**Kick-off: unmanned single-rotor helicopter**

Survey crews and small freight operators need to lift instruments and supplies to places without a road. They work from a trailer, on rough ground, and want one machine for both jobs. We will build an unmanned helicopter with one main rotor and a tail rotor.

**What it must do**
- Weigh 75 kg empty and lift a payload of 75 kg, fuel counted in that. Take-off mass is therefore 150 kg.
- Carry 30 L of pump petrol, filled at one place.
- Hold a payload box 400 mm long, 300 mm wide and 300 mm high under the body, clear of the ground. Its mounting must hold the full 75 kg.
- Feed the payload 200 W at 12 V.
- Hover at 150 kg on a 30 °C day for as long as the fuel lasts.
- Take a level landing at 2.5 g and full mass without a bent part.
- If engine power fails, both rotors must keep turning together so that the operator can bring it down under control.

**What it must fit**
- A trailer bed 4.0 m long and 0.8 m wide, under a cover 1.3 m high. The crew may take the main blades off for the road.
- It lives outdoors: rain, dust, sun and wet grass.

**How we build it**
- 30 a year.
- We are a machining and sheet-metal shop that also forms plastic sheet. We can't laminate fibre composites, so any such part must be bought finished.
- Tooling must pay off at 30 sets a year. Two fitters build each machine with hand tools and simple jigs.

Please come back with the layout, the load sums behind it, and an honest list of what has to be proven on the test stand before first flight.

The designer's answer:

**1. As much rotor as the trailer allows**

At 150 kg the rotor lifts 1,471 N. With a 1.78 m radius the disc is 9.95 m², so ideal hover power at 30 °C is 1,471^1.5 / √(2 × 1.164 × 9.95) = 11.7 kW. At 68% efficiency that is about 17.2 kW. A 2.4 m radius would need only 8.7 kW ideal, but the tail must stand clear of the disc, and the body would grow to about 4.07 m. With 1.78 m, the tail shaft sits 2.2 m behind the mast and the length is 3.45 m. Two blades come off quickly and keep the head simple.

**2. Two engines, each able to drop out**

One 26 kW engine would be simpler, but its failure leaves no power at all. I buy two liquid-cooled 13 kW two-strokes, one ahead of the mast and one behind, so that they balance. Each drives through a centrifugal clutch and a sprag freewheel. A stopped engine is overrun; the other gives 13 kW of the 17 needed, which means a powered descent.

**3. From 7,500 to 857 rpm in a narrow body**

The ratio is 8.75. A belt alone, from 24 teeth of 8 mm pitch, would need a 210-tooth pulley 535 mm across, wider than the 412 mm body. So a belt gives 60/24 and gears give 70/20. The two pinions face each other across the main gear, and their tooth forces on the mast largely cancel when both engines pull alike.

Hover asks 17.2 kW / 89.8 rad/s = 192 N m. The drive is rated at 210 N m and peaks at 275. The 25 mm mast of 42CrMo4 is weakest at the 12 mm teeter-pin hole, with about 150 MPa of shear at peak.

**4. Letting stiff blades move**

A blade of about 1.7 kg, with its centre near 0.95 m, pulls 1.7 × 0.95 × 89.8² = 13 kN. With its grip and a margin, I take 15 kN. A rigid hub would also carry the flapping moments. Instead, a 7075 yoke teeters 7° each way, and each blade cones on its own 14 mm pin. A roller thrust bearing takes the pull while needle bearings let the blade change pitch. There is no lag hinge: an M10 and an M6 bolt fix each blade in its plane.

**5. Blades without laminating**

A hollow 6061 extrusion forms the nose. Two 0.4 mm aluminium skins on a foam core form the tail. The spar's solid nose brings the balance forward. Five M6 bolts through 7075 straps carry 2.6 kN each, or 46 MPa in double shear.

**6. Steering**

Three servos, 120° apart, lift and tilt a swashplate that slides on the mast tower. At 21° of pitch, the most that collective and cyclic reach together, inertia twists a blade with 1.7 kg × (0.03 m)² × 89.8² × sin 21° × cos 21° = 4.1 N m. On a 54 mm arm that is 76 N. One servo, rated at 4 N m, gives 160 N on its 25 mm horn. Air loads come on top and must be measured.

**7. Tail drive by one twisted belt**

A shaft would need two right-angle gearboxes. A 5 mm-pitch belt from the rear clutch shaft makes a quarter turn over 1.8 m, mostly inside the boom, and halves the speed to 3,750 rpm. Guide rollers lead it squarely onto both pulleys.

Holding 275 N m at 2.2 m takes 125 N of thrust; I allow 250 N for yaw. At the rear clamp, 1.61 m ahead of the tail shaft, the 60 × 1.5 mm tube sees 403 N m / 3,934 mm³ = 102 MPa. The tail blades are bought in carbon-epoxy. A sheet guard ends 57 mm below their tips.

**8. Load and fuel under the mast**

Two 3 mm side plates, 170 mm apart, carry everything; the skin carries only itself. The payload plate hangs centrally below the mast. A 2.5 g landing puts 1.84 kN on its four M5 screws. Two tanks straddle the same line, so burning fuel hardly shifts the balance. Each holds (157 × 177 + 64 × 79) mm² × 474 mm, about 15.4 L after its round edges.

**9. Legs that survive 2.5 g**

The landing force is 3.68 kN. The rear bow, nearer the mast, takes 54%, or 1.0 kN a leg. At 237 mm from the clamp, the 28 × 4 mm tube reaches 149 MPa, against a yield of about 275. A 2 mm wall would reach 239, too close; the skids do use 2 mm.

**10. Heat, current and leads**

Four fans blow through two radiators in the nose. A sheet hood keeps their hot air off the batteries. Two 400 W generators and two 10 Ah batteries feed a fused 12 V board. Leads and hoses run along the side plates; the tail leads pass through the boom formers.

**Making, at 30 a year**
- Shell and fairing: vacuum-formed 2 mm ASA in halves, with 3° of draft, then routed.
- Side plates, trays, guard: laser-cut, and bent where needed; bends need inside radii and corner relief.
- Yoke, grips, gear case, clamps, tail housing: milled; inside corners get cutter radii, and the gear case's bearing seats are bored in one set-up.
- Mast, spindles, gears: turned, hardened, ground; gears hobbed.
- Bows and skids: bent tube, welded.
- Tanks: rotationally moulded HDPE.
- Lugs, plugs and tip caps: printed.
- Bought: engines, servos, bearings, belts, radiators, fans, batteries, avionics, tail blades.

**Assembly and service**
1. Build the gearbox and both power units on the bench.
2. Fix them, the cross bars and the tube clamps between the side plates; add the landing gear.
3. Fit the boom and set the tail pulley loose in its housing. Draw the tail belt through and round the pulley, with its left strand uppermost at the tail, then pass the shaft through.
4. Add swashplate, head, trays, radiators, tanks, hoses and leads.
5. Close the covers; fit the tail head and blades.
6. Engine decks slide to tension the main belts; two jack screws tension the tail belt. The battery pack drops out after four screws.

**Check against the brief**
- Empty 75 kg: likely missed. The estimate is 71.9 kg before oil, hoses and wiring, which leaves 3.1 kg for those three, still to be weighed. Any excess must come out of the frame, the side plates first. Two 20 Ah batteries would add 2.3 kg and leave only 0.8 kg. With the 10 Ah ones the reserve without generators is about 25 minutes, half as long, and the empty balance lies 2.3 kg × 570 mm / 75 kg = about 17 mm further aft, still to be checked against the cyclic.
- Payload 75 kg with fuel: hover torque not yet shown. 192 of 210 N m rests on an assumed 68%; below 62%, belts and gears must be rated higher. Excess empty mass would come off the payload, which the buyer hasn't agreed to. Lift to be tested.
- Fuel 30 L through one filler: to be tested. The tanks hold 30.8 L to the brim, but the breather tubes end 15 mm below the tank roofs and may trap about 0.8 L of air. That leaves 30.0 L and nothing over, so the tubes must be shortened.
- Payload box: met, with about 370 mm of height, so 70 under the box, and 540 mm between the bow clamps. Mounting: met on the plate's four outer holes, at 920 N × 20 mm / 358 mm³ = 51 MPa in a 2.5 g landing.
- 200 W at 12 V: met by a 20 A fused socket, which carries 14.5 A at 13.8 V; the generators give 58 A for the 41 A of all loads.
- Hover at 30 °C: to be tested. The radiators should reject 15 kW against 13 needed, which leaves little.
- Level 2.5 g landing: met in the tube at 149 MPa; welds to be tested. Landing on one skid first at 2.5 g would bend it. For rough ground that stays open, and asks for a larger bow tube.
- Engine stop: freewheels provided; descent to be tested.
- Trailer: met, 3.45 × 0.68 × 1.13 m without main blades.
- Weather: seals and drains provided; to be tested.
- No laminating: met. Tooling at 30 a year (spar extrusion die, forming and tank moulds): not costed, which must be done before release.
- Two fitters with hand tools: not shown. The shrunk main gear and warm gear case need a press and an oven, and the hours are still to be worked out.

**Weak spots**
- The blades' first in-plane frequency may lie near once a turn. A rap test and a strain-gauged run-up come before flight; if it does, spindles and root straps must be made stiffer.
- The head has no fatigue test yet. Before first flight, a rig must cycle it, with grips and blade roots, through starts and flight loads at 15 kN of pull; the result sets when yoke, pins, spindles, grips and blades are replaced.
- The tail belt depends on the rear main belt for its link to the main rotor. If that belt breaks, a throttle that follows only the rotor's speed would let the rear engine race. So the autopilot, which moves the throttles and gets both crank speeds from the engine controller, holds the rear engine at 7,500 rpm, and the tail keeps its thrust while the front engine brings the machine down; this has to be proven on the stand.
- An engine comes out only after the left side plate.

I haven't yet worked the replacement lives of head and blades into the model below. They wait for the fatigue rig, and hold up its release.

design.py (build123d, millimetres) builds the pieces and their assembly, and ends with product, the parts list, where each made piece names the folder of its shop programs. Its other words: bodies: what moves as one, the first standing still; joins: how the copies of a body hold; joints: a tree, each at 0 in the pose drawn; stops: copies that meet at the end of a range; loops: pins that close a linkage; couples: gears, screws, belts and cables; cables: drawn only; order: each copy with the way it comes from, and how far; show: about six seconds of the product at work; carries: the load of its use; yearly: how many are made in a year; spec: the ratings, loads, sizes and flows of such a product; drives: what moves each axis; tools: tool points with their payload; balances: it walks, flies, swims or balances. Part 1 of 5:

FILE: design.py
"""Unmanned single-rotor helicopter with two engines: 75 kg empty, 75 kg payload, 30 L of fuel.

X runs to the tail, Y to the aircraft's right, Z up from the floor under the mast.
"""

import contextlib
import functools
import math
from bisect import bisect

from build123d import *


SKIN = 2.0
SEAM = 0.75  # half of the gap between left and right
CEMENT, FAIRING_SEAM = 0.05, 0.16  # the bond line round the formers, and the seam between the halves of the fairing
DRAFT, PAST = 3, 2  # the forms run this far past the middle
BOOM_SEAM_X = 635
# Rows: x, half width, bottom, top, height of the widest line, fullness above it and below it
HULL = [(-870, 146, 480, 590, 545, 6, 6), (-770, 163, 440, 630, 550, 7, 6), (-630, 178, 330, 700, 555, 7, 6), (-480, 192, 285, 766, 560, 6, 5), (-330, 202, 275, 799, 565, 4.2, 4.6),
        (-130, 206, 270, 822, 570, 3.5, 4.4), (80, 205, 270, 824, 575, 3.4, 4.4), (280, 195, 280, 806, 578, 3.3, 4.6), (460, 172, 305, 775, 580, 3.2, 5), (645, 133, 405, 740, 580, 3, 4)]
PYLON = [(-560, 60, 600, 728, 640, 4, 2), (-470, 72, 630, 769, 675, 4, 2), (-370, 86, 660, 799, 700, 4, 2), (-260, 98, 690, 831, 730, 4.5, 2), (-160, 106, 715, 860, 755, 5, 2),
         (-60, 112, 730, 878, 770, 6, 2), (90, 112, 730, 877, 770, 7, 2), (340, 98, 715, 862, 755, 7, 2)]
DECK = [(150, 112, 670, 815, 710, 8, 2), (400, 104, 665, 807, 705, 8, 2), (640, 88, 655, 795, 695, 8, 2)]
PYLON_LEAN = 17
NOSE_CUT = (-843, 585, 205, 14)  # x, z, the way that the face looks, edge radius
PYLON_CUT = (190, 868, 48, 10)
DECK_CUT = (528, 797, 33, 8)
BOOM = [(625, 137, 405, 741, 580, 3, 3.6), (800, 111, 452, 736, 603, 3, 3), (1000, 88, 514, 734, 630, 3, 2.8), (1200, 72, 561, 736, 652, 3, 2.8), (1450, 63, 596, 741, 671, 3, 2.8),
        (1800, 57, 638, 757, 699, 3, 2.8), (2160, 53, 674, 776, 725, 3, 2.8)]
BOOM_CUT, BOOM_MOUTH, MOUTH_SWEEP = (2136, 725, 0, 22), (2109, 768), 19
FIN = [(1975, 720), (1975, 738), (2135, 899), (2213, 902), (2219, 803), (2020, 720)]  # its flat side
FIN_DRAFTS, FIN_HALF = (10, 62, 10, 10, 10, 10), 18
SADDLE = (1068, 1188, 723, 18, 32)  # the seat on the boom: from, to, height, fall of its floor, slope of its ends
CHIN_SLOPE = 3
BELLY = [(-800, 486), (-705, 486 - 95 * math.tan(math.radians(CHIN_SLOPE))), (-682, 476), (-590, 372), (-380, 352), (-345, 390), (-317, 390), (-292, 346), (0, 330), (236, 330), (260, 390), (288, 390), (312, 337), (475, 343), (645, 432)]
# Hollows round the side vents: half width at the floor, its rise toward the nose, its outline, the draft of each side
VENTS = [(176, 2.5, [(-660, 644), (-665, 462), (-425, 442), (-429, 574)], (40, 58, 32, 30)),
         (184, 0, [(-336, 537), (-331, 428), (-303, 423), (-307, 530)], (56, 62, 32, 38)),
         (185, 0, [(-201, 481), (-198, 404), (-167, 399), (-166, 471)], (58, 62, 28, 32))]
SLOTS = [((-448, 560), (-444, 470), 32, 8), ((-321, 521), (-317, 439), 20, 8), ((-183, 462), (-183, 416), 22, 8)]  # ends, width, corner radius
GILLS = [((371, 527), (431, 398), 154), ((459, 553), (499, 458), 146)]  # the rear outlets with turned-in rims: ends, half width at the floor of the lower end
GILL_FLOOR, GILL_OPEN, GILL_RISE, GILL_DRAFT = 40, 32, 9, 16
# The scoop in each shoulder: height of the floor, its outline, the draft of each side, corner radius
SCOOP = (703, [(0, -142), (-8, -250), (106, -250), (100, -142)], (30, 0, 27, 17), 26)
INTAKE = ((28, -170), (74, -170), 36)
# The dent behind the fans, on the left only: its floor runs out through the skin at the front, and dips toward the tail
DENT_AT, DENT_DIP = (-450, 0, 772), 10
DENT, DENT_DRAFTS, DENT_RADII = [(-60, -37), (-66, -230), (92, -230), (74, -38)], (10, 0, 37, 20), (20, 12, 16)  # radii of its corner, floor and rim
DENT_SLIT = [(-448, -47, 5.2), (-433, -88, 40), (-423, -160, 5.2), (-404, -160, 5.2), (-408, -88, 4), (-389, -68, 6), (-394, -51, 6)]
MAST_HOLE = 134
DECK_HOLES, DECK_HOLE_Y, DECK_HOLE_D = (290, 365, 440), 42, 42
FILLER_X, FILLER_HOLE = 299, 32
WINDOW_AT, WINDOW_SLOPE, WINDOW_SIZE = (-624, 0, 694), 6, (309, 286, 14)
SHELL_SCREWS = {"nose": (-703, 108), "shoulder": (-343, 67), "front": (-347, 88), "belly": (-20, 123), "rear": (290, 119), "tail": (520, 66)}  # x, and the angle round the section
SHELL_HOLE, SHELL_SLEEVE = 9, (6.4, 2.2, 13, 1)  # each screw clamps a flanged sleeve, under which the shell can grow by 1.3 mm each way

# ---- Landing gear
GEAR_TUBE = 28
SKID_WALL, BOW_WALL = 2, 4  # for a landing at 2.5 g with full load
TRACK = 644
BOW_FEET_X, BOW_LEAN, BOW_HEIGHT, BOW_SPLAY, BOW_RADIUS, BOW_FOOT = (-353, 296), 3.5, 359, 7, 135, 5
SKID_REAR, SKID_STRAIGHT, SKID_RISE, SKID_RADIUS, SKID_TIP = 390, 815, 24, 135, 66
BOW_CLAMP, BOW_CLAMP_BOLTS, BOW_CLAMP_HOLES = (60, 20, 34), 46, (20, 26)
HOOK_SCREWS, HOOK_THICK = (36, 80), 4

FRAME_HALF, PLATE = 85, 3
BAR, BAR_HOLES = 15, 120
TRAY, TRAY_BARS = (236, 150, 2), 170
BATTERY_BAY, FRONT_BAY, REAR_BAY = (-570, 473), (-315, 680), (250, 680)  # x, and the height of their cross bars
KEEL_BARS_X, KEEL_BARS_Z = 120, 392
STANDOFF, STANDOFF_PIN, CLINCH_HOLE = 15, (2, 5.2, 5.5), 5.4  # the pin that clocks a standoff: diameter, place, depth
TANK_LENGTH, TANK_WALL, TANK_RADIUS, TANK_Z = 480, 3, 16, 407.5  # two tanks of 15 L, one for each engine
TANK_Y, TANK_STEP_Y, TANK_LOW, TANK_HIGH = 166, 96, 183, 262
TANK_ROOM, TANK_SWELL, TANK_PAD_Z = 5, 3, 611  # soft edge trim fills the room all round; above it and between the tanks they are free to swell
TANK_PORT_Y, TANK_PORT_X, TANK_OUTLET_Z, TANK_PORT = 131, 175, 232, 16
VALVE_X, VALVE_HOLES, VALVE_BARB = 321, 36, 24
SMALL_BARB, SMALL_HOSE, LARGE_BARB, LARGE_HOSE, BARB_LENGTH = 4.5, 7, 12.5, 17, 20  # for hoses of 4 and 12 mm bore
STRAP_X, STRAP_WIDTH, STRAP_THICK, STRAP_FOOT, STRAP_RADIUS = 148, 20, 0.8, 20, 1.5
LINER, BATTERY_PAD = (4.5, 3), (5, 3.5)  # sponge rubber, free and squeezed
BATTERY, BATTERY_POLES = (98, 151, 95), (12, 77)  # the poles of its plug: apart, and height
HOOD_HALF, HOOD_SIDES, HOOD_TOP, HOOD_SKIRTS = 101, (-78.5, 82.5), 101.2, (6, 15)  # inside the battery hood, and where its ends and its sides stop above the tray
HOOD_CORNER, HOOD_PLUG = 2.5, (26, 14)  # the relief between its walls, and the opening for each plug

# ---- Main drive: 2.5 to 1 by belt and 3.5 to 1 by gears, 7,500 to 857 rpm
MODULE, PINION_TEETH, GEAR_TEETH, BACKLASH = 2, 20, 70, 0.1
PINION_X = MODULE * (PINION_TEETH + GEAR_TEETH) / 2
# ISO 13050 H8M and H5M: pitch, pitch line over the tips, groove radius and depth, belt's back, tip radius
HTD8, HTD5, GROOVE_FLARE = (8, 0.69, 2.65, 3.5, 2.4, 0.9), (5, 0.57, 1.6, 2.15, 1.6, 0.5), 9
SMALL_TEETH, LARGE_TEETH, BELT_WIDTH, PULLEY_WIDTH, FLANGE = 24, 60, 30, 32, 1.5
ENGINE_X, ENGINE_Z = PINION_X + 227.4, 515  # for an 800 mm belt
ENGINE_BOLTS, HOUSING_BOLTS, DECK_SIZE, DECK_SCREWS_X = 72, 122, (136, 10), (-30, 0, 30)
CLUTCH_Z, SPRAG_Z, CLUTCH_BEARINGS_Z, PULLEY_Z, TAIL_PULLEY_Z = 13, 34, (52, 68), 85.5, 127.5  # above the engine's face
LINING = (88, 91, 18)
CLUTCH, CLUTCH_NECK, CLUTCH_RELIEF = 87.4, 6.7, 14  # the neck outside each relief sets the speed at which the shoes bite
THROTTLE, THROTTLE_BRACKET, WATER_LEAN = (74, -32), 12, 22
CASE_Z, CASE_FLOOR, CASE_TOP, LID = 638, 22, 52, 16
CASE_OUTLINE = [(125, -40, 20), (125, 40, 20), (90, FRAME_HALF, 10), (-90, FRAME_HALF, 10), (-125, 40, 20), (-125, -40, 20), (-90, -FRAME_HALF, 10), (90, -FRAME_HALF, 10)]
CASE_SCREWS = [(x, 32) for x in (-76, -50, 50, 76)]
LID_SCREWS = [(sx * x, sy * y) for x, y in ((32, 78), (110, 34)) for sx in (1, -1) for sy in (1, -1)]
LID_DOWELS = [(95, -55), (-63, 62)]
BREATHER, SENSOR, DRAIN, OIL_LEVEL = (34, -50), (0, -MODULE * GEAR_TEETH / 2), (0, 54), 35
TOWER_BOLTS = 72
LID_TOP = CASE_Z + CASE_TOP + LID
MAST, MAST_BEARINGS_Z = 25, (648, 774)
MAST_PLAY, GEAR_SHRINK = 0.03, 0.03  # the upper bearing slides down to its seat; the gear is shrunk on, and holds 420 N m without its key
WARM_PRESS = 0.03  # N7: the gearbox's seats stay tight up to 70 C; case, lid and tower go on warm
END_PLAY = 0.3  # behind the second bearing of a shaft
PRESS = 0.02  # a bearing's seat is so much smaller than its outer ring; half of it under 30 mm
LEAD_IN = 0.5

# ---- Swashplate and its servos
SWASH_Z, SWASH_LOWER, SWASH_DROP, SWASH_UPPER = 852, 62, 27, 54
SWASH_BALL, SWASH_SEAT, SWASH_GUIDE, BALL_PLAY = (42, 24), (47, 9, 7), 30, 0.15  # the seat stays on the ball up to 15 degrees of tilt
SERVOS = {"rear": (0, 1), "right": (120, 1), "left": (240, -1)}  # angle from the tail, and the side that the case lies on
SERVO_Z, HORN = 739, 25
# Servo cases: length, width, depth, shaft from the end, ears behind the face, their thickness, hole pitches, screw, spline
LARGE_SERVO, SMALL_SERVO = (60, 30, 55, 15, 12, 3, 68, 16, 4, 8), (40, 20, 36, 10, 9.5, 2.5, 49, 10, 3, 6)
SERVO_FACE, BRACKET_FOOT = 17, (24, 50)
STUD, ROD_END = 9, 17  # from a rod end's ball to its stud's shoulder, and to its lock nut's face
TRACKING_PITCH = 0.5
SCISSOR, SCISSOR_SCREWS = (-83, 765.3), [(-117, 9), (-62, 9)]

# ---- Rotor head
DRIVER_Z, DRIVER_PIVOT, DRIVER_KNEE, PIVOT_BUSH = 912, 19, 58, (6.03, 7, 6)
DRIVER_LINK = math.hypot(DRIVER_KNEE - SWASH_UPPER, DRIVER_Z - SWASH_Z)
HUB_Z, HUB_BLOCK = 991, (32, 29.9, -35, 31)
# The yoke teeters on the upper pin and each blade cones on a pin of its own. 7 degrees of teeter and the 2.5 by which a lifting blade stands off its droop stop
# cover the 8 of cyclic; at rest, on both stops, the tip stays 25 mm over the boom
TEETER_Z, TEETER_PIN, TEETER, TEETER_STOP_Z, TEETER_BUFFER = 19, 12, 7, -25, (8.5, 13.5, 6)
YOKE_GAP, YOKE_WIDE, YOKE_BOSS, YOKE_BRIDGE = 32, 46, (26, 54), (20, 46)
FLAP_X, FLAP_PIN, CONING, FLAP, PITCH = 38, 14, 1, 7.2, 5
SPINDLE_TAIL, SPINDLE_HALF, SPINDLE_SHOULDER, TUSK = 17, 14, 19, (6, 1.5)  # the tusk on the tail is the droop stop
BRIDGE_Z = (SPINDLE_HALF + TUSK[1]) * math.cos(math.radians(CONING)) - (SPINDLE_TAIL - TUSK[0]) * math.sin(math.radians(CONING))
PITCH_BALL_X = 10  # outboard of the teeter pin, so that a blade that teeters up loses pitch
CAP_SCREWS = 24
JOURNALS, SPINDLE_THREAD, GRIP_THREAD = (20, 15), (14, 1.5), (36, 1)
GRIP_BEARINGS, THRUST_AT, NUT_AT, NUT_PIN_AT, SPINDLE_END = (22, 58), 43, 74, 82.7, 85.8  # along the blade from the flap pin
JOURNAL_ROOTS = {SPINDLE_SHOULDER: 3, THRUST_AT + 10: 1}  # each shoulder and its fillet
GRIP_FROM, GRIP_BARREL, GRIP_WIDE, GRIP_HIGH, FORK_FROM, FORK_GAP = 33, 46, 44, 42, 88, 24  # along the blade from the flap pin
LAG_BOLT, BLADE_BOLT, STRAP_BOLTS = 100, 129, [163 + 17 * k for k in range(5)]
ARM_SCREWS = (56, 15)
ROTOR_RADIUS, BLADE_ROOT, CHORD, BLADE_THICK, PITCH_AXIS, TIP_CAP = 1780, 150, 125, 14, 0.3, 5
BLADE_LENGTH = ROTOR_RADIUS - FLAP_X - BLADE_ROOT - TIP_CAP
BLADE_SKIN, SKIN_FROM, GLUE = 0.4, 0.37, 0.1  # the skins start at this part of the chord
SPAR_NOSE, SPAR_WALL, SPAR_LIP, TIP_SPIGOT, TIP_DRAIN = 20, 1.5, 13, 15, 2
SPAR_ROOM = (SPAR_NOSE - PITCH_AXIS * CHORD, (SKIN_FROM - PITCH_AXIS) * CHORD - 1)  # along the chord from the pitch axis
SKIN_RUN, SKIN_FALL = (1 - SKIN_FROM) * CHORD, (BLADE_THICK - GLUE) / 2 - BLADE_SKIN
SKIN_WIDTH = math.hypot(SKIN_RUN, SKIN_FALL)
ROOT_STRAP = (FORK_GAP - BLADE_THICK) / 2

# ---- Tail
TAIL_X, TAIL_Z, TAIL_Y, TAIL_RADIUS, TAIL_AZIMUTH = 2200, 730, 105, 400, 110
TAIL_PITCH = 6  # at three quarters of the radius, with the slider in the middle
TAIL_DRIVE_TEETH, TAIL_TEETH, TAIL_BELT, TAIL_PULLEY = 22, 44, 15, 17  # 13.75 m/s: 100 N of pull in a hover, 390 at full pitch
ROLLER, FRONT_PINCH, REAR_PINCH = (28, 18, 20), 7, (-50, 9)  # guide rollers: diameter, width, hub; they hold each strand so near the tube's axis
BRIDGE, BRIDGE_SCREWS = (12, -27, 4), (-20, -3)  # the front rollers' bar: thickness, bottom and top from the tube's axis
TENSION_X, TENSION_RING, JACK_Y, JACK_SEAT = -1731, (69, 12), 37, 4
TAIL_BELT_Z = ENGINE_Z + TAIL_PULLEY_Z + TAIL_PULLEY / 2
BOOM_RISE = math.degrees(math.atan2(TAIL_Z - TAIL_BELT_Z, TAIL_X - ENGINE_X))
TAIL_TUBE, TAIL_TUBE_WALL, TAIL_TUBE_ENDS, TUBE_CLAMPS = 60, 1.5, (-1770, -70), (-1750, -1610)  # along the boom from the tail shaft
BOOM_DECK = (38, 152)  # how far under the tube's axis, and between its screws
FORMERS, FORMER, RECEIVER_Z = {"front": 660, "middle": 1340, "rear": 1890}, 4, 714
# The right half of the fairing comes off after five screws, in a post in the fin and in these lugs: their former, and the angle round the section
FAIRING_LUGS = {"upper": [("front", 62)], "lower": [("front", 120)], "boom": [("middle", 86), ("rear", 115)]}
LUG, LUG_PEG, LUG_PEGS, FIN_POST, INSERT = (14, 22, 15), (4, 3.5), 13, (2165, 850), (6, 8, 10.5)  # the insert's diameter and length, and its hole's depth
SEAT_PLAY = 0.12  # between the skin and what it is screwed to
TAIL_HALF, TAIL_SHAFT, TAIL_BEARING_Y, TAIL_POCKET, TAIL_MOUTH = 34, 10, 23, (-66, 20.1), -120
TAIL_GRIP, TAIL_BALL, TAIL_BOLT, TAIL_FORK = 24, (23, 18), 58, 16.5
TAIL_WEIGHT = (16, 22)
# The tail hub teeters on a pin through the shaft, up to the ends of its slot; a blade that teeters toward its thrust loses pitch
TAIL_HUB, TAIL_HUB_FLATS, TAIL_TEETER, TAIL_PIN, TAIL_BUSH = 22, 19.8, 3, (4, 20, 3, 7), (5.5, 4)  # the pin's shoulder and its thread, each with its length
TAIL_SLOT = TAIL_SHAFT - 0.02 + TAIL_HUB * math.tan(math.radians(TAIL_TEETER))
TAIL_JOURNALS, TAIL_SHOULDER, TAIL_ROOT, TAIL_SPINDLE_THREAD, TAIL_NEEDLE = (10, 8), 9, 1, (5, 10), (14, 12)
TAIL_GRIP_BEARINGS, TAIL_THRUST_AT, TAIL_SPINDLE_END = (10.5, 23), 37, 42.1  # along the blade from the shaft
SLIDER_Y, SLIDER_LENGTH, SLIDER_BALL_Y, RING_Y, RING_DROP, TAIL_HORN = 44, 42, 70, 50, 45, 10
TAIL_SERVO_Y = RING_Y - DRIVER_LINK
# Tail blade rows: radius, chord, thickness, twist
TAIL_BLADE = [(80, 27, 11, 0), (105, 43, 9.5, 11), (140, 64, 8.5, 15), (190, 72, 7.5, 13), (250, 66, 6.5, 9), (300, 56, 5.5, TAIL_PITCH), (360, 38, 3.8, 4), (TAIL_RADIUS, 18, 2, 3)]
# The guard is a swept channel with its web aft; its flanges taper, and their ends and rungs lie level
GUARD_TOP, GUARD_SWEEP, GUARD_LENGTH, GUARD_SHEET, GUARD_WEB_FROM = (2204, 780), 20, 540, 2, 112
GUARD_DEPTHS, GUARD_HEAD, GUARD_RAILS = (67, 32), (6, 17, 60), (11, 16)  # where its head starts aft and, under the fin, ahead, and where it ends; the rails ahead of and behind the windows
GUARD_WINDOWS = [(72, 190), (208, 290), (306, 505)]  # from and to, down the web
CHEVRONS, CHEVRON_FROM, CHEVRON_PITCH, CHEVRON = 9, 122, 44, (38, 21, 13)  # the windows in the web: width, height, and drop of the point
GUARD_NOTCH, GUARD_EYE = (46, 14), (-10, -22, 7)
GUARD_SCREWS = [(x + 2 * row, 19 - 12 * row) for x in (-39, -20) for row in range(3)]

# ---- Cooling
COOLER, COOLER_SLOPE = (-746, 608), 17.5  # the tray's top under the foremost fan screws
FAN, FAN_THICK, FAN_HOLES, FAN_ROWS = 120, 38, 105, (52.5, 235.5)
COOLER_BARS, COOLER_WIDTH = (-19.5, 307.5), 292
# The cores reject 15 kW at 105 C on a 30 C day; a hover at 150 kg asks 13. The rear one runs on under the panel between the fans, which feed it through a plenum
RADIATORS, RADIATOR_FRONTS, RADIATOR_PLENUM, RADIATOR_WIDTH = (40, 64), (-60, -98), 8, 270  # depths, and where they start from the middle of their fans
SPOUT = (14, 130, 1.5)  # it leads cold air from the plenum past the core into the battery hood: depth, width, wall
# The tray's walls rise to the skin all round the window: place and height along its sides, and the height of its back
COOLER_ENDS, COOLER_SIDES, COOLER_BACK = (-28, 320), [(-12, 14.5), (30, 21), (130, 38), (240, 53), (314, 54)], 54
PUMP, PUMP_HOLES, HEADER, HEADER_HOLES = (-520, 525), 76, (-384, 652), 40  # the header tank is the top of the circuit

# ---- Filler and electrics
CUP, CUP_HIGH, CUP_Z = 90, 46, 813
BOARD, BOARD_HOLES, BOARD_X, BOARD_LIFT = (140, 110), (130, 100), -270, 10
SOCKET_ROWS = {1: ("generator 1", "battery 1", "battery 2", "fans", "front throttle", "avionics", "rear servo", "right servo"),
               -1: ("generator 2", "ignition", "stop switch", "pump", "payload", "rear throttle", "tail servo", "left servo")}
SOCKETS = {name: (15 * (k - 3.5), side * 44) for side, names in SOCKET_ROWS.items() for k, name in enumerate(names)}  # keyed XT plugs
FUSE_Y = 24
AUTOPILOT_X, AUTOPILOT_HOLES, CONTROLLER_X, CONTROLLER_HOLES = 215, (60, 96), -384, (62, 90)
PANEL_BAR, PANEL, PANEL_ROW = (-760, 512), (72, 160, 3), 36  # the switch panel looks down through the open chin
PANEL_PARTS = {"Master switch": (50, 22), "Charge socket": (8, 12), "Payload socket": (-22, 12), "Stop switch": (-58, 16)}  # y, and the bush's thread


# ---- Helpers
UP, DOWN = (Align.CENTER, Align.CENTER, Align.MIN), (Align.CENTER, Align.CENTER, Align.MAX)
CUT = Mode.SUBTRACT


def sin(degrees):
    return math.sin(math.radians(degrees))


def cos(degrees):
    return math.cos(math.radians(degrees))


def tan(degrees):
    return math.tan(math.radians(degrees))


def side_plane(y):
    """A sketch plane with x and z as its axes; it extrudes toward -y."""
    return Plane.XZ.offset(-y)


def row_at(rows, x):
    """The sizes at x, on curves that pass through the rows and never overshoot them."""
    k = min(max(bisect([r[0] for r in rows], x) - 1, 0), len(rows) - 2)
    rates = [[(v - u) / (b[0] - a[0]) for u, v in zip(a, b)] for a, b in zip(rows, rows[1:])]
    slopes = [rates[0], *([2 * p * q / (p + q) if p * q > 0 else 0 for p, q in zip(a, b)] for a, b in zip(rates, rates[1:])), rates[-1]]
    h = rows[k + 1][0] - rows[k][0]
    t = (x - rows[k][0]) / h
    return [(1 + 2 * t) * (1 - t) ** 2 * a + t * (1 - t) ** 2 * h * p + t * t * (3 - 2 * t) * b + t * t * (t - 1) * h * q for a, b, p, q in zip(rows[k], rows[k + 1], slopes[k], slopes[k + 1])]


def skin_point(rows, x, angle, lean=0):
    """A point of the left skin: angle runs from 0 at the top seam to 180 at the bottom one."""
    _, half, bottom, top, mid, above, below = row_at(rows, x)
    high, n = (top - mid, above) if angle < 90 else (mid - bottom, below)
    r = (abs(sin(angle)) ** n + abs(cos(angle)) ** n) ** (-1 / n)
    rise = r * cos(angle) * (high - half * r * sin(angle) * tan(DRAFT))
    return Vector(x, PAST - r * sin(angle) * (half + PAST - rise * tan(lean)), mid + rise)


def skin_normal(rows, x, angle, lean=0):
    down = skin_point(rows, x, angle + 0.1, lean) - skin_point(rows, x, angle - 0.1, lean)
    return down.cross(skin_point(rows, x + 1, angle, lean) - skin_point(rows, x - 1, angle, lean)).normalized()


def lofted(rows, wall=0.0, lean=0, step=45):
    """The left half of a body through rows, wall inside its skin."""
    count, sections = round((rows[-1][0] - rows[0][0]) / step), []
    for i in range(count + 1):
        x, points = rows[0][0] + (rows[-1][0] - rows[0][0]) * i / count, []
        for angle in range(0, 181, 9):
            out = skin_normal(rows, x, angle, lean)
            point = skin_point(rows, x, angle, lean) - Vector(0, out.Y, out.Z) * (wall / (1 - out.X ** 2))
            points.append(point if 0 < angle < 180 else Vector(x, PAST, point.Z))
        sections.append(Wire([Edge.make_spline(points, parameters=list(range(len(points)))), Edge.make_line(points[-1], points[0])]))
    return Solid.make_loft(sections)


def cropped(solid, cut, wall):
    """Ends a body in a slanted face with a rounded edge."""
    x, z, way, radius = cut
    face = Plane((x, 0, z), z_dir=(cos(way), -tan(DRAFT), sin(way))).offset(-wall)
    solid = solid.split(face, Keep.BOTTOM)
    return solid.fillet(radius - wall, [e for e in solid.edges() if all(abs(face.to_local_coords(e @ t).Z) < 0.01 for t in (0, 0.5, 1)) and e.length > (e @ 1 - e @ 0).length + 1])


def drafted(plane, outline, drafts, height, corner, edge, grow=0.0):
    """A body that widens from an anticlockwise outline by each side's draft, with round edges; grow moves all its faces outward."""
    def ring(h):
        lines = []
        for a, b, draft in zip(outline, outline[1:] + outline[:1], drafts):
            out = Vector(b[1] - a[1], a[0] - b[0]).normalized()
            lines.append((out.X, out.Y, out.dot(Vector(a)) + h * tan(draft) + grow / cos(draft)))
        return Wire.make_polygon([((c * e - b * f) / (a * e - b * d), (a * f - c * d) / (a * e - b * d), h) for (a, b, c), (d, e, f) in zip(lines[-1:] + lines[:-1], lines)])
    floor, rim = ring(-grow), ring(height)
    sides = [Face(Wire.make_polygon([a @ 0, a @ 1, b @ 1, b @ 0])) for a, b in zip(floor.edges(), rim.edges())]
    solid = Solid(Shell([Face(floor), Face(rim), *sides])).fix()
    solid = solid.fillet(corner + grow, [e for e in solid.edges() if 0.01 - grow < e.center().Z < height - 0.01])
    return plane * solid.fillet(edge + grow, solid.edges().group_by(Axis.Z)[0])


def blended(result, bodies, radius):
    """Rounds the edges along which two bodies meet in their union or difference."""
    old = {e for body in bodies for e in body.edges()}
    return result.fillet(radius, [e for e in result.edges() if e not in old and (e @ 0.5).Y < PAST - 0.1 and all(body.shell().distance_to(e @ 0.5) < 0.02 for body in bodies)])


def hollowed(form, hollow, radius):
    return blended(form.cut(hollow), (hollow, form), radius)


COARSE = {3: 0.5, 4: 0.7, 5: 0.8, 6: 1, 8: 1.25, 10: 1.5, 12: 1.75}
CLEAR = {3: 3.4, 4: 4.5, 5: 5.5, 6: 6.6, 8: 9}
DOG = (3.5, 2.5, 5.5)  # ISO 4028 M5 x 8: its point, and the length of its thread
KEYS = {10: (3, 3, 1.8), 12: (4, 4, 2.5), 15: (5, 5, 3), 20: (6, 6, 3.5), 25: (8, 7, 4)}  # DIN 6885: width, height and depth in the shaft


def facing(point, way):
    """A place whose Z axis points that way."""
    return Plane(point, z_dir=way).location


def ring_of(diameter, count, z=0, start=45):
    return [Pos(diameter / 2 * cos(start + 360 * k / count), diameter / 2 * sin(start + 360 * k / count), z) for k in range(count)]


def corners(pitches, z=0):
    return [Pos(sx * pitches[0] / 2, sy * pitches[1] / 2, z) for sx in (-1, 1) for sy in (-1, 1)]


def outline(points):
    """A sketch through points (x, y), or (x, y, radius) where the corner is round."""
    if sum(a[0] * b[1] - a[1] * b[0] for a, b in zip(points, points[1:] + points[:1])) < 0:
        points = points[::-1]
    with BuildSketch(mode=Mode.PRIVATE) as sketch:
        Polygon(*[p[:2] for p in points], align=None)
        for p in points:
            if len(p) > 2:
                fillet(sketch.vertices().sort_by_distance((*p[:2], 0))[0], p[2])
    return sketch.sketch


def oblong(a, b, width):
    """The corners, anticlockwise, of the rectangle round a slot from a to b."""
    along = (Vector(b) - Vector(a)).normalized() * (width / 2)
    return [tuple(Vector(end) + (along + Vector(-along.Y, along.X) * side) * way)[:2] for end, way in ((a, -1), (b, 1)) for side in (-1, 1)]


def turned(start, outside, inside=(), edge=0.5, roots=None):
    """Revolves steps (diameter, up to z) about Z, in the open part; the edges that stand out are chamfered, and roots gives the radius at a shoulder's z."""
    def side(steps):
        return [(d / 2, z) for (d, to), low in zip(steps, [start] + [s[1] for s in steps]) for z in (low, to)]
    sharp = [Vector(p) for p in side(outside) + side(inside or [(0, outside[-1][1])])[::-1]]
    points = []
    for a, b, c in zip(sharp[-1:] + sharp[:-1], sharp, sharp[1:] + sharp[:1]):
        size = min(edge, 0.4 * (a - b).length, 0.4 * (c - b).length)
        if size and b.X and (b - a).cross(c - b).Z > 0:
            points += [tuple(b + (p - b).normalized() * size)[:2] for p in (a, c)]
        else:
            points.append((b.X, b.Y, roots[b.Y]) if roots and b.Y in roots else (b.X, b.Y))
    return revolve(Plane.XZ * outline(points), Axis.Z)


def holes(places, diameter, depth):
    """Holes down the Z axis of each place, in the open part."""
    with Locations(*places):
        Cylinder(diameter / 2, depth, align=DOWN, mode=CUT)


def lead_ins(places, diameter):
    """Chamfers the mouths of holes, in the open part."""
    with Locations(*places):
        Cone(diameter / 2, diameter / 2 + LEAD_IN, LEAD_IN, align=DOWN, mode=CUT)


def tapped(places, size, depth):
    """Blind tapped holes, drilled two pitches deeper than the thread."""
    holes(places, size, depth)
    holes(places, round(size - COARSE[size] + 0.001, 1), depth + 2 * COARSE[size])


def block(x, y, z, mode=Mode.ADD):
    """A box between two values on each axis, in the open part."""
    with Locations((sum(x) / 2, sum(y) / 2, sum(z) / 2)):
        Box(abs(x[1] - x[0]), abs(y[1] - y[0]), abs(z[1] - z[0]), mode=mode)


def rod(a, b, diameter, mode=Mode.ADD):
    with Locations(facing(a, Vector(b) - Vector(a))):
        Cylinder(diameter / 2, (Vector(b) - Vector(a)).length, align=UP, mode=mode)


def raised(sketch, low, high, mode=Mode.ADD, plane=Plane.XY):
    """Extrudes a sketch between two heights over its plane, in the open part."""
    extrude(plane.offset(low) * sketch, high - low, dir=plane.z_dir, mode=mode)


def key_seat(shaft, z, length):
    width, _, depth = KEYS[shaft]
    with BuildSketch(mode=Mode.PRIVATE) as seat:
        with Locations((0, z)):
            SlotOverall(length, width, rotation=90)
    raised(seat.sketch, shaft / 2 - depth, shaft / 2 + 1, CUT, Plane.YZ)


def keyway_reach(shaft):
    _, height, depth = KEYS[shaft]
    return shaft / 2 + height - depth + 0.2


def keyway(shaft, low, high):
    block((0, keyway_reach(shaft)), (-KEYS[shaft][0] / 2, KEYS[shaft][0] / 2), (low, high), CUT)


def gear_outline(teeth):
    """Involute teeth of 20 degrees, one of them on +X."""
    pitch = MODULE * teeth / 2
    base, root, tip = pitch * cos(20), pitch - 1.25 * MODULE, pitch + MODULE

    def flank(radius, turn, side):
        roll = math.acos(min(base / radius, 1))
        half = (math.pi * MODULE / 2 - BACKLASH) / (2 * pitch) + tan(20) - math.radians(20) - math.tan(roll) + roll
        return Vector(radius, 0).rotate(Axis.Z, turn + side * math.degrees(half))
    edges, foot = [], max(base, root)
    for k in range(teeth):
        turn = 360 * k / teeth
        for side in (-1, 1):
            edges.append(Edge.make_three_point_arc(*(flank(r, turn, side) for r in (foot, (foot + tip) / 2, tip))))
            if foot > root:
                edges.append(Edge.make_line(flank(root, turn, side), flank(foot, turn, side)))
        edges += [Edge.make_line(flank(tip, turn, -1), flank(tip, turn, 1)), Edge.make_line(flank(root, turn, 1), flank(root, turn + 360 / teeth, -1))]
    return Face(Wire(edges))


def tip_radius(teeth, belt):
    return teeth * belt[0] / (2 * math.pi) - belt[1]


def pulley_outline(teeth, belt):
    """The section of an HTD pulley: round grooves with flared flanks and rounded tips."""
    tip, (_, _, radius, depth, _, edge) = tip_radius(teeth, belt), belt
    along, out = Vector(cos(GROOVE_FLARE), sin(GROOVE_FLARE)), Vector(-sin(GROOVE_FLARE), cos(GROOVE_FLARE))
    floor = Vector(tip - depth, 0)
    foot = floor + Vector(radius, 0) + out * radius
    start = foot + out * edge
    centre = start + along * (math.sqrt((tip - edge) ** 2 - start.dot(out) ** 2) - start.dot(along))
    corner = [centre - out * edge, centre + (centre.normalized() - out).normalized() * edge, centre.normalized() * tip]

    def at(point, k, side=1):
        return Vector(point.X, side * point.Y).rotate(Axis.Z, 360 * (k + 0.5) / teeth)
    edges = []
    for k in range(teeth):
        edges += [Edge.make_three_point_arc(at(foot, k, -1), at(floor, k), at(foot, k)), Edge.make_three_point_arc(at(corner[2], k), at(Vector(tip, 0), k + 0.5), at(corner[2], k + 1, -1))]
        for side in (-1, 1):
            edges += [Edge.make_line(at(foot, k, side), at(corner[0], k, side)), Edge.make_three_point_arc(*(at(p, k, side) for p in corner))]
    return Face(Wire(edges))


def folded(points, thickness, radius):
    """The section of a strip that is bent along these points; its thickness lies to their left."""
    path = [Vector(p) for p in points]
    ways = [(b - a).normalized() for a, b in zip(path, path[1:])]
    right, left = [], []
    for p, a, b in zip(path, ways[:1] + ways, ways + ways[-1:]):
        q, turn = p + Vector(-a.Y - b.Y, a.X + b.X) * (thickness / (1 + a.dot(b))), a.cross(b).Z
        right.append((p.X, p.Y, radius + thickness * (turn > 0)) if turn else (p.X, p.Y))
        left.append((q.X, q.Y, radius + thickness * (turn < 0)) if turn else (q.X, q.Y))
    return outline(right + left[::-1])


def washer(bore, outside, thickness, edge=0.0):
    with BuildPart() as part:
        turned(0, [(outside, thickness)], [(bore, thickness)], edge)
    return part.part


# ---- Places that several pieces share
BOWS = [Pos(x, 0, GEAR_TUBE / 2) * Rot(0, 0, turn) * Rot(0, BOW_LEAN, 0) for x, turn in zip(BOW_FEET_X, (0, 180))]
ENGINES = {"front": Pos(-ENGINE_X, 0, ENGINE_Z) * Rot(0, 0, 180), "rear": Pos(ENGINE_X, 0, ENGINE_Z)}
TAIL = Pos(TAIL_X, 0, TAIL_Z) * Rot(0, -BOOM_RISE, 0)
TAIL_ROTOR = TAIL * Pos(0, TAIL_Y, 0) * Rot(90, 0, 0) * Rot(0, 0, TAIL_AZIMUTH)
GUARD = Pos(GUARD_TOP[0], 0, GUARD_TOP[1]) * Rot(0, -GUARD_SWEEP, 0)
NOSE = Pos(COOLER[0], 0, COOLER[1]) * Rot(0, -COOLER_SLOPE, 0)
SPINDLE = Pos(FLAP_X, 0, HUB_Z) * Rot(0, -CONING, 0)
BAYS = [Pos(x, 0, z + BAR / 2) for x, z in (BATTERY_BAY, FRONT_BAY, REAR_BAY)]
CROSS_BARS = [*(bay * Pos(side * TRAY_BARS / 2, 0, -BAR / 2) for bay in BAYS for side in (-1, 1)), *(Pos(side * KEEL_BARS_X, 0, KEEL_BARS_Z) for side in (-1, 1)),
              *(NOSE * Pos(s, 0, -TRAY[2] - BAR / 2) for s in COOLER_BARS), Pos(PANEL_BAR[0], 0, PANEL_BAR[1])]
PANEL_AT = CROSS_BARS[-1] * Pos(0, 0, -BAR / 2 - PANEL[2])


def spot(place, x=0, y=0, z=0):
    """A point of a place, in the aircraft's frame."""
    return (place * Pos(x, y, z)).position


def way_of(place, way=(0, 0, 1)):
    return spot(place, *way) - spot(place)


def seen_sideways(place, x=0, z=0):
    point = spot(place, x, 0, z)
    return point.X, point.Z


# The tail belt: radii of the middle of its back, and the angles at which it runs from each pulley to the guide rollers
BELT_RADII = [radius + 0.02 + HTD5[4] / 2 for radius in (tip_radius(TAIL_DRIVE_TEETH, HTD5), tip_radius(TAIL_TEETH, HTD5), ROLLER[0] / 2)]
FRONT_RUN, REAR_ROLLER_Z = 16, REAR_PINCH[1] + BELT_RADII[2]
REAR_RUN = math.degrees(math.asin(sum(BELT_RADII[1:]) / math.hypot(REAR_PINCH[0], REAR_ROLLER_Z)) - math.atan2(REAR_ROLLER_Z, -REAR_PINCH[0]))
REAR_ROLLERS = [facing((REAR_PINCH[0], 0, side * REAR_ROLLER_Z), (0, 1, 0)) for side in (-1, 1)]


def front_roller(side):
    """It leans so that the strand leaves the drive pulley level, and the roller along the boom; X points to where the strand runs on."""
    level, aft = Vector(cos(FRONT_RUN), -side * sin(FRONT_RUN)), way_of(TAIL, (1, 0, 0))
    leaves = Vector(ENGINE_X, 0, TAIL_BELT_Z) + Vector(sin(FRONT_RUN), side * cos(FRONT_RUN)) * BELT_RADII[0]
    meets, axis = leaves + level * ((abs(leaves.Y) - FRONT_PINCH) / sin(FRONT_RUN)), level.cross(aft).normalized()
    return Plane(meets + axis.cross(level) * BELT_RADII[2], level.cross(axis), axis * side).location


BRIDGE_AT = TAIL * Pos(spot(TAIL.inverse() * front_roller(1)).X, 0, 0)
BOOM_SCREWS = [seen_sideways(TAIL, x, z) for x in TUBE_CLAMPS for z in (-10, 10)] + [seen_sideways(BRIDGE_AT, 0, z) for z in BRIDGE_SCREWS]


# ---- Shell and boom fairing
@functools.cache
def hull_form(wall):
    """The left half of the body, wall inside its skin: hull, mast pylon and deck, less the hollows."""
    pylon = cropped(lofted(PYLON, wall, PYLON_LEAN).split(Plane((0, 0, 760), z_dir=(-0.06, 0, 1))), PYLON_CUT, wall)
    deck = cropped(lofted(DECK, wall, PYLON_LEAN).split(Plane.XY.offset(705)), DECK_CUT, wall)
    form = lofted(HULL, wall)
    for hump, radius in ((pylon, 14), (deck, 13)):
        form = blended(form.fuse(hump), (hump, form), radius + wall)
    for y, rise, edge, drafts in VENTS:
        floor = Plane((0, -y - edge[-1][0] * tan(rise), 0), (cos(rise), sin(rise), 0), (sin(rise), -cos(rise), 0))
        form = hollowed(form, drafted(floor, edge, drafts, 30, 6, 4, wall), 6 - wall)
    for a, b, y in GILLS:
        floor = Plane((0, -y - b[0] * tan(GILL_RISE), 0), (cos(GILL_RISE), sin(GILL_RISE), 0), (sin(GILL_RISE), -cos(GILL_RISE), 0))
        edge = oblong(*((x / cos(GILL_RISE), z) for x, z in (a, b)), GILL_FLOOR)
        form = hollowed(form, drafted(floor, edge, [GILL_DRAFT] * 4, 30, GILL_FLOOR / 2 - 1, 4, wall), 6 - wall)
    z, edge, drafts, radius = SCOOP
    form = hollowed(form, drafted(Plane((0, 0, z), (1, 0, 0), (0, -sin(DRAFT), cos(DRAFT))), edge, drafts, 135, radius, 5, wall), 6 - wall)
    return cropped(form, NOSE_CUT, wall)


@functools.cache
def dented_form(wall):
    corner, edge, rim = DENT_RADII
    floor = Plane(Pos(DENT_AT) * Rot(DRAFT, DENT_DIP, 0))
    return hollowed(hull_form(wall), drafted(floor, DENT, DENT_DRAFTS, 80, corner, edge, wall), rim - wall)


def shell_seat(name):
    """Where a shell screw's head lies on the left skin; Z points outward."""
    x, angle = SHELL_SCREWS[name]
    return Plane(skin_point(HULL, x, angle), z_dir=skin_normal(HULL, x, angle)).location


@functools.cache
def shell_side_cuts():
    """What is routed away from the side: the belly and the slots."""
    with BuildSketch() as cuts:
        Polygon((BELLY[0][0], 250), (BELLY[-1][0], 250), *BELLY[::-1], align=None)
        fillet([v for v in cuts.vertices() if BELLY[0][0] + 1 < v.X < BELLY[-1][0] - 1], 14)
        for a, b, width, radius in SLOTS:
            add(outline([(*p, radius) for p in oblong(a, b, width)]))
        for a, b, _ in GILLS:
            SlotCenterPoint((Vector(a) + Vector(b)) / 2, b, GILL_OPEN)
    return cuts.sketch


@functools.cache
def shell_top_cuts():
    """What is routed away from above: mast hole, filler hole, deck holes and intake."""
    with BuildSketch() as cuts:
        Circle(MAST_HOLE / 2)
        with Locations((FILLER_X, 0)):
            Circle(FILLER_HOLE / 2)
        with Locations([(x, -DECK_HOLE_Y) for x in DECK_HOLES]):
            Circle(DECK_HOLE_D / 2)
        a, b, width = INTAKE
        SlotCenterPoint((Vector(a) + Vector(b)) / 2, b, width)
    return cuts.sketch


WINDOW = Plane(Pos(WINDOW_AT) * Rot(0, -WINDOW_SLOPE, 0))


def fan_window():
    with BuildSketch(mode=Mode.PRIVATE) as window:
        RectangleRounded(*WINDOW_SIZE)
    return window.sketch


def half_shell(form):
    with BuildPart() as shell:
        add(form(0))
        split(bisect_by=side_plane(-SEAM))
        split(bisect_by=Plane.YZ.offset(BOOM_SEAM_X - SEAM), keep=Keep.BOTTOM)
        add(form(SKIN), mode=CUT)
        extrude(Plane.XZ * shell_side_cuts(), 250, dir=(0, -1, 0), mode=CUT)
        extrude(Plane.XY.offset(570) * shell_top_cuts(), 350, dir=(0, 0, 1), mode=CUT)
        raised(fan_window(), -90, 90, CUT, WINDOW)
        with Locations([shell_seat(name) for name in SHELL_SCREWS]):
            Cylinder(SHELL_HOLE / 2, 12, mode=CUT)
    return shell.part


def make_left_shell():
    with BuildPart() as shell:
        add(half_shell(dented_form))
        raised(outline(DENT_SLIT), DENT_AT[2] - 40, DENT_AT[2] + 10, CUT)
    return shell.part


def make_right_shell():
    return mirror(half_shell(hull_form), Plane.XZ)


@functools.cache
def bare_boom(wall):
    return lofted(BOOM, wall, step=90)


@functools.cache
def boom_form(wall):
    """The left half of the boom with its fin and saddle, wall inside its skin."""
    front, rear, height, fall, slope = SADDLE
    fin = drafted(Plane((0, -FIN_HALF, 0), (1, 0, 0), (0, 1, 0)), [(x, -z) for x, z in FIN], FIN_DRAFTS, FIN_HALF + PAST, 7, 5, -wall)
    seat = Plane((0, 0, height), (1, 0, 0), (0, -sin(fall), cos(fall)))
    saddle = drafted(seat, [(front, -120), (rear, -120), (rear, 40), (front, 40)], (0, 90 - 1.6 * slope, 0, 90 - slope), 50, 20, 12, wall)
    boom = hollowed(cropped(bare_boom(wall), BOOM_CUT, wall), saddle, 8 - wall)
    return blended(boom.fuse(fin), (fin, boom), 8 + wall)


MOUTH = Plane(Pos(BOOM_MOUTH[0], 0, BOOM_MOUTH[1]) * Rot(0, 0, MOUTH_SWEEP) * Plane.XZ.location)


@functools.cache
def fairing_mouth():
    """The opening for the tail housing."""
    with BuildSketch() as mouth:
        RectangleRounded(32, 120, 8, align=(Align.MIN, Align.MAX))
    return mouth.sketch


@functools.cache
def make_left_fairing():
    with BuildPart() as fairing:
        add(boom_form(0))
        split(bisect_by=side_plane(-FAIRING_SEAM / 2))
        split(bisect_by=Plane.YZ.offset(BOOM_SEAM_X + SEAM))
        add(boom_form(SKIN), mode=CUT)
        raised(fairing_mouth(), -12, 80, CUT, MOUTH)
    return fairing.part


def lug_place(former, angle):
    """The middle of a lug's seat, under the right skin; X points aft, and Z outward in the former's plane."""
    x = FORMERS[former] + FORMER + LUG[0] / 2
    out = skin_normal(BOOM, x, angle)
    inward = Axis(skin_point(BOOM, x, angle), (0, -out.Y, -out.Z))
    seat = bare_boom(SKIN).find_intersection_points(inward)[0][0] + inward.direction * SEAT_PLAY
    return Plane((x, -seat.Y, seat.Z), (1, 0, 0), (0, -out.Y, out.Z)).location


def lug_seat(name):
    """It slopes with the boom's taper."""
    former, angle = FAIRING_LUGS[name][0]
    return Rot(0, math.degrees(math.asin(skin_normal(BOOM, spot(lug_place(former, angle)).X, angle).X)), 0)


PEGS = [facing((-LUG[0] / 2, side * LUG_PEGS / 2, 5 - LUG[2]), (-1, 0, 0)) for side in (-1, 1)]
FIN_SEAT = facing((FIN_POST[0], FIN_HALF - SKIN - SEAT_PLAY, FIN_POST[1]), (0, 1, 0))
FAIRING_SEATS = [*(lug_place(*at) * lug_seat(name) for name, places in FAIRING_LUGS.items() for at in places), FIN_SEAT]


def make_right_fairing():
    with BuildPart() as fairing:
        add(make_left_fairing().mirror(Plane.XZ))
        with Locations(FAIRING_SEATS):
            Cylinder(SHELL_HOLE / 2, 12, mode=CUT)
    return fairing.part


def lug(name):
    long, wide, high = LUG
    with BuildPart() as part:
        crown = [(-wide / 2, -2 * high), (wide / 2, -2 * high), (wide / 2, -2.5), (wide / 6, 0), (-wide / 6, 0), (-wide / 2, -2.5)]
        raised(outline(crown), -long, long, plane=Plane(lug_seat(name) * Plane.YZ.location))
        Box(long, wide + 2, 2 * high, mode=Mode.INTERSECT)
        with Locations(PEGS):
            Cylinder(LUG_PEG[0] / 2, LUG_PEG[1], align=UP)
        chamfer(part.edges().group_by(Axis.X)[0], LEAD_IN)
        holes([lug_seat(name)], INSERT[0], INSERT[2])
    return part.part


def make_upper_lug():
    return lug("upper")


def make_lower_lug():
    return lug("lower")


def make_boom_lug():
    return lug("boom")


def make_fin_post():
    foot = SEAT_PLAY + CEMENT - 2 * (FIN_HALF - SKIN)
    with BuildPart() as post:
        turned(foot, [(30, foot + 3), (LUG[0], 0)], roots={foot + 3: 3})
        holes([Pos()], INSERT[0], INSERT[2])
    return post.part


def former_outline(name):
    """A bulkhead between tail tube and fairing, with holes for the tail wires and for the pegs of its lugs."""
    x, left = FORMERS[name] + FORMER, []
    for angle in range(9, 180, 9):
        out = skin_normal(BOOM, x, angle)
        ends = [skin_point(BOOM, at, angle) - Vector(0, out.Y, out.Z) * ((SKIN + CEMENT) / (1 - out.X ** 2)) for at in (x - FORMER, x)]
        point = min(ends, key=lambda p: p.Y * out.Y + p.Z * out.Z)
        left.append((point.Y, point.Z))
    centre = TAIL_Z - (TAIL_X - x + FORMER / 2) * tan(BOOM_RISE)
    with BuildSketch(mode=Mode.PRIVATE) as sketch:
        with BuildLine():
            sides = [Spline([(side * y, z) for y, z in left]) for side in (1, -1)]
            for end in (0, 1):
                Line(sides[0] @ end, sides[1] @ end)
        make_face()
        with Locations((0, centre)):
            Circle(TAIL_TUBE / 2 + 0.15, mode=CUT)
        with Locations((-40, centre - 8)):
            Circle(5, mode=CUT)
        with Locations([tuple(spot(lug_place(*at) * peg))[1:] for places in FAIRING_LUGS.values() for at in places if at[0] == name for peg in PEGS]):
            Circle(LUG_PEG[0] / 2 + 0.1, mode=CUT)
        if name == "front":
            with Locations((0, 530)):
                RectangleRounded(170, 130, 40, mode=CUT)
    return sketch.sketch


def former(name):
    with BuildPart() as part:
        raised(former_outline(name), 0, FORMER)
    return part.part


def make_front_former():
    return former("front")


def make_middle_former():
    return former("middle")


def make_rear_former():
    return former("rear")


def standoff_end(name):
    """The slanted end of a standoff: its length, its slope, and the turn about Y that lays it on the shell."""
    seat = shell_seat(name)
    out = way_of(seat)
    return round(-spot(seat, z=-SKIN).Y - FRAME_HALF - PLATE - SEAT_PLAY, 2), math.degrees(math.acos(-out.Y)), math.degrees(math.atan2(out.Z, out.X))


def standoff_foot(name, side):
    (x, z), turn = seen_sideways(shell_seat(name), 0, -SKIN), standoff_end(name)[2]
    return Plane((x, side * (FRAME_HALF + PLATE), z), (cos(turn), 0, sin(turn)), (0, side, 0)).location


STANDOFF_PIN_HOLE = Pos(STANDOFF_PIN[1], 0, 0) * Rot(180, 0, 0)


def standoff(name):
    length, slope, _ = standoff_end(name)
    end = Pos(0, 0, length) * Rot(0, slope, 0)
    with BuildPart() as part:
        Cylinder(STANDOFF / 2, length + 5, align=UP)
        split(bisect_by=Plane(end), keep=Keep.BOTTOM)
        tapped([Rot(180, 0, 0), end], 5, 10)
        holes([STANDOFF_PIN_HOLE], STANDOFF_PIN[0], STANDOFF_PIN[2])
    return part.part


def make_nose_standoff():
    return standoff("nose")


def make_shoulder_standoff():
    return standoff("shoulder")


def make_front_standoff():
    return standoff("front")


def make_belly_standoff():
    return standoff("belly")


def make_rear_standoff():
    return standoff("rear")


def make_tail_standoff():
    return standoff("tail")


# ---- Landing gear
def tube_along(path, wall):
    with BuildSketch(Plane(path @ 0, z_dir=path % 0), mode=Mode.PRIVATE) as section:
        Circle(GEAR_TUBE / 2)
        Circle(GEAR_TUBE / 2 - wall, mode=CUT)
    sweep(section.sketch, path)


def make_bow():
    knee = TRACK / 2 - BOW_HEIGHT * tan(BOW_SPLAY)
    with BuildPart() as bow:
        with BuildLine(Plane.YZ, mode=Mode.PRIVATE) as path:
            foot = (TRACK / 2 - BOW_FOOT * sin(BOW_SPLAY), BOW_FOOT * cos(BOW_SPLAY))
            FilletPolyline((-foot[0], foot[1]), (-knee, BOW_HEIGHT), (knee, BOW_HEIGHT), foot, radius=BOW_RADIUS)
        tube_along(path.wire(), BOW_WALL)
        for side in (-1, 1):
            rod((-20, side * TRACK / 2, -20 * tan(BOW_LEAN)), (20, side * TRACK / 2, 20 * tan(BOW_LEAN)), GEAR_TUBE + 0.02, CUT)
    return bow.part


LEGS = [Rot(0, 0, turn) * Pos(0, -TRACK / 2, 0) * Rot(90 - BOW_SPLAY, 0, 0) for turn in (0, 180)]  # Y up the leg, Z outward


def make_front_bow():
    with BuildPart() as bow:
        add(make_bow())
        holes([leg * Pos(0, high, 20) for leg in LEGS for high in HOOK_SCREWS], CLEAR[5], 40)
    return bow.part


def make_skid():
    corner = SKID_REAR - SKID_STRAIGHT - SKID_RADIUS * tan(SKID_RISE / 2)
    tip = SKID_TIP + SKID_RADIUS * tan(SKID_RISE / 2)
    with BuildPart() as skid:
        with BuildLine(Plane.XZ, mode=Mode.PRIVATE) as path:
            FilletPolyline((SKID_REAR, 0), (corner, 0), (corner - tip * cos(SKID_RISE), tip * sin(SKID_RISE)), radius=SKID_RADIUS)
        tube_along(path.wire(), SKID_WALL)
    return skid.part

def make_skid_plug():
    bore = GEAR_TUBE / 2 - SKID_WALL - 0.1
    with BuildPart() as plug:
        revolve(Plane.XZ * outline([(0, -14), (bore - 1, -14), (bore, -13), (bore, 0), (GEAR_TUBE / 2, 0), (GEAR_TUBE / 2, 16, 12.5), (0, 16)]), Axis.Z)
    return plug.part


def make_hook():
    low, high = HOOK_SCREWS
    with BuildPart() as hook:
        with BuildSketch():
            with Locations((-30, 54)):
                Circle(23)
            add(outline([(-8, low - 9, 7), (8, low - 9, 7), (8, high + 9, 7), (-7, high + 9, 7), (-12, 74, 10), (-26, 72), (-12, 50)]))
            with Locations((-31, 53)):
                Circle(15, mode=CUT)
            add(outline([(-42, 20), (-8, 20), (-8, 34), (-16, 53), (-42, 53)]), mode=CUT)
            with Locations((0, low), (0, high)):
                Circle(CLEAR[5] / 2, mode=CUT)
            with Locations((-3, 60)):
                Circle(4.5, mode=CUT)
        extrude(amount=HOOK_THICK)
    return hook.part


def make_bow_saddle():
    long, wide, high = BOW_CLAMP
    with BuildPart() as saddle:
        block((-long / 2, long / 2), (-wide / 2, wide / 2), (0.5, high))
        rod((0, -wide, 0), (0, wide, 0), GEAR_TUBE, CUT)
        tapped([facing((side * BOW_CLAMP_BOLTS / 2, 0, 0.5), (0, 0, -1)) for side in (-1, 1)], 6, 14)
        holes([facing((side * BOW_CLAMP_HOLES[0] / 2, wide / 2, BOW_CLAMP_HOLES[1]), (0, 1, 0)) for side in (-1, 1)], 6, wide)
    return saddle.part


def make_bow_cap():
    long, wide, _ = BOW_CLAMP
    with BuildPart() as cap:
        block((-long / 2, long / 2), (-wide / 2, wide / 2), (-19, -0.5))
        rod((0, -wide, 0), (0, wide, 0), GEAR_TUBE, CUT)
        holes([Pos(side * BOW_CLAMP_BOLTS / 2, 0, 0) for side in (-1, 1)], CLEAR[6], 20)
    return cap.part


# ---- Frame
BOW_SCREWS = [seen_sideways(bow, side * BOW_CLAMP_HOLES[0] / 2, BOW_HEIGHT + BOW_CLAMP_HOLES[1]) for bow in BOWS for side in (-1, 1)]


def make_side_plate():
    def nose(s, z):
        return seen_sideways(NOSE, s, z)
    top, notches = -TRAY[2] - 0.5, [(row + front - 2, row + FAN / 2 + 2, -TRAY[2] - thick - 3) for row, front, thick in zip(FAN_ROWS, RADIATOR_FRONTS, RADIATORS)]
    edge = [(*nose(-28, top), 2), *(p for a, b, notch in notches for p in (nose(a, top), (*nose(a, notch), 2), (*nose(b, notch), 2), nose(b, top))), (*nose(318, top), 3),
            (-425, 694, 10), (606, 694, 8), (606, 600, 30), (490, 430, 30), (340, 368, 30), (-420, 368, 30), (-570, 410, 30), (-668, 468, 10), (-672, 488, 5), (-775, 496, 15)]
    windows = [[(side * (TANK_LENGTH / 2 + TANK_ROOM), z, 8) for side in (-1, 1) for z in (TANK_Z - TANK_ROOM, TANK_Z + TANK_LOW + TANK_SWELL + TANK_ROOM)[::side]],
               *([(side * (ENGINE_X - 48), 432, 8), (side * (ENGINE_X + 54), 432, 8), (side * (ENGINE_X + 54), 510, 8), (side * (ENGINE_X - 48), 510, 8)] for side in (-1, 1)),
               *([(side * 110, 620, 10), (side * 310, 620, 10), (side * 310, 662, 10), (side * 110, 662, 10)] for side in (-1, 1)),
               [(-746, 519, 8), (-580, 497, 10), (-580, 545, 10), (-604, 574, 6), (-640, 574, 10), (-746, 543, 8)], [(-455, 535, 10), (-370, 535, 10), (-370, 630, 10), (-455, 605, 10)],
               [(375, 535, 10), (520, 535, 10), (575, 625, 10), (375, 625, 10)]]
    fives = [seen_sideways(bar) for bar in CROSS_BARS] + BOOM_SCREWS + [seen_sideways(shell_seat(name), 0, -SKIN) for name in SHELL_SCREWS]
    sixes = [(x, CASE_Z + z) for x, z in CASE_SCREWS] + BOW_SCREWS
    with BuildPart() as plate:
        with BuildSketch():
            add(outline(edge))
            for window in windows:
                add(outline(window), mode=CUT)
            with Locations([(Vector(seen_sideways(bow, 0, BOW_HEIGHT)) - Vector(0, 10)) for bow in BOWS]):
                SlotCenterToCenter(20, GEAR_TUBE + 3, rotation=90, mode=CUT)
            with Locations(fives):
                Circle(CLEAR[5] / 2, mode=CUT)
            with Locations(sixes + TIE_HOLES):
                Circle(CLEAR[6] / 2, mode=CUT)
            with Locations([seen_sideways(engine, x, DECK_SIZE[1] / 2) for engine in ENGINES.values() for x in DECK_SCREWS_X]):  # the decks slide to tension the belts
                SlotCenterToCenter(4, CLEAR[5], mode=CUT)
            with Locations([seen_sideways(engine, *THROTTLE) for engine in ENGINES.values()]):
                SlotCenterToCenter(4, 16, mode=CUT)
            with Locations(STRAP_NUTS + [seen_sideways(p) for p in UNIT_NUTS]):
                Circle(CLINCH_HOLE / 2, mode=CUT)
            with Locations([seen_sideways(standoff_foot(name, 1) * STANDOFF_PIN_HOLE) for name in SHELL_SCREWS]):
                Circle((STANDOFF_PIN[0] + 0.2) / 2, mode=CUT)
            with Locations(seen_sideways(BATTERIES[0], 0, BATTERY_POLES[1])):
                Circle(15, mode=CUT)
        extrude(amount=PLATE)
    return plate.part


def make_cross_bar():
    with BuildPart() as bar:
        Box(BAR, 2 * FRAME_HALF, BAR)
        tapped([facing((0, side * FRAME_HALF, 0), (0, side, 0)) for side in (-1, 1)], 5, 15)
        holes([Pos(0, side * BAR_HOLES / 2, BAR / 2) for side in (-1, 1)], 5, BAR)
    return bar.part


def tray(*patterns):
    """A tray on two cross bars, with patterns (places, diameter) for what it carries."""
    with BuildPart() as part:
        with BuildSketch():
            RectangleRounded(TRAY[0], TRAY[1], 8)
        extrude(amount=TRAY[2])
        for places, diameter in ((corners((TRAY_BARS, BAR_HOLES)), CLEAR[5]), *patterns):
            holes([Pos(0, 0, TRAY[2]) * place for place in places], diameter, TRAY[2])
    return part.part


BATTERY_SCREWS = [Pos(side * (BATTERY[0] + 13), 0, 0) for side in (-1, 1)]
AUTOPILOT_FEET = [Pos(AUTOPILOT_X - REAR_BAY[0], 0, 0) * p for p in corners(AUTOPILOT_HOLES)]
CONTROLLER_FEET = [Pos(CONTROLLER_X - FRONT_BAY[0], 0, 0) * p for p in corners(CONTROLLER_HOLES)]
BOARD_FEET = [Pos(BOARD_X - FRONT_BAY[0], 0, 0) * p for p in corners(BOARD_HOLES)]
NECK_SCREWS = [Pos(side * 14, 0, 0) for side in (-1, 1)]
STRAP_SCREWS = (-STRAP_THICK - 13, TANK_HIGH + STRAP_THICK + 13)
STRAP_NUTS = [(side * STRAP_X, TANK_Z + z) for side in (-1, 1) for z in STRAP_SCREWS]
LEFT_FACE = side_plane(-FRAME_HALF - PLATE).location
PUMP_AT, PUMP_FEET = LEFT_FACE * Pos(*PUMP), [Pos(side * PUMP_HOLES / 2, 0, 0) for side in (-1, 1)]
HEADER_AT, HEADER_FEET = LEFT_FACE * Pos(*HEADER), [Pos(side * HEADER_HOLES / 2, 0, 0) for side in (-1, 1)]
VALVES = {end: Rot(0, 0, turn) * LEFT_FACE * Pos(VALVE_X, TANK_Z + TANK_OUTLET_Z) for end, turn in (("rear", 0), ("front", 180))}
VALVE_FEET = [Pos(0, side * VALVE_HOLES / 2, 0) for side in (-1, 1)]
UNIT_NUTS = [at * p for at, feet in ((PUMP_AT, PUMP_FEET), (HEADER_AT, HEADER_FEET), *((at, VALVE_FEET) for at in VALVES.values())) for p in feet]
BATTERIES = [BAYS[0] * Pos(side * (BATTERY[0] + 0.5) / 2, 0, TRAY[2] + BATTERY_PAD[1]) for side in (1, -1)]
TIE_HOLES = [(x, 686) for x in (-310, -190, -20, 100, 250, 400, 520)] + [(-560, 565), (470, 525)]  # for the harness


BATTERY_TRAY = [(side * (BATTERY[1] / 2 + 0.3 + TRAY[2]), z) for side in (-1, 1) for z in (0, 16)[::side]]


def make_battery_tray():
    with BuildPart() as part:
        raised(folded(BATTERY_TRAY, TRAY[2], TRAY[2]), -TRAY[0] / 2, TRAY[0] / 2, plane=Plane.YZ)
        holes([Pos(0, 0, TRAY[2]) * p for p in corners((TRAY_BARS, BAR_HOLES)) + BATTERY_SCREWS], CLEAR[5], TRAY[2])
    return part.part


def make_avionics_tray():
    return tray((AUTOPILOT_FEET, CLEAR[4]), ([Pos(FILLER_X - REAR_BAY[0], 0, 0) * p for p in NECK_SCREWS], CLEAR[5]))


def make_power_tray():
    return tray((BOARD_FEET, CLEAR[3]), (CONTROLLER_FEET, CLEAR[4]))
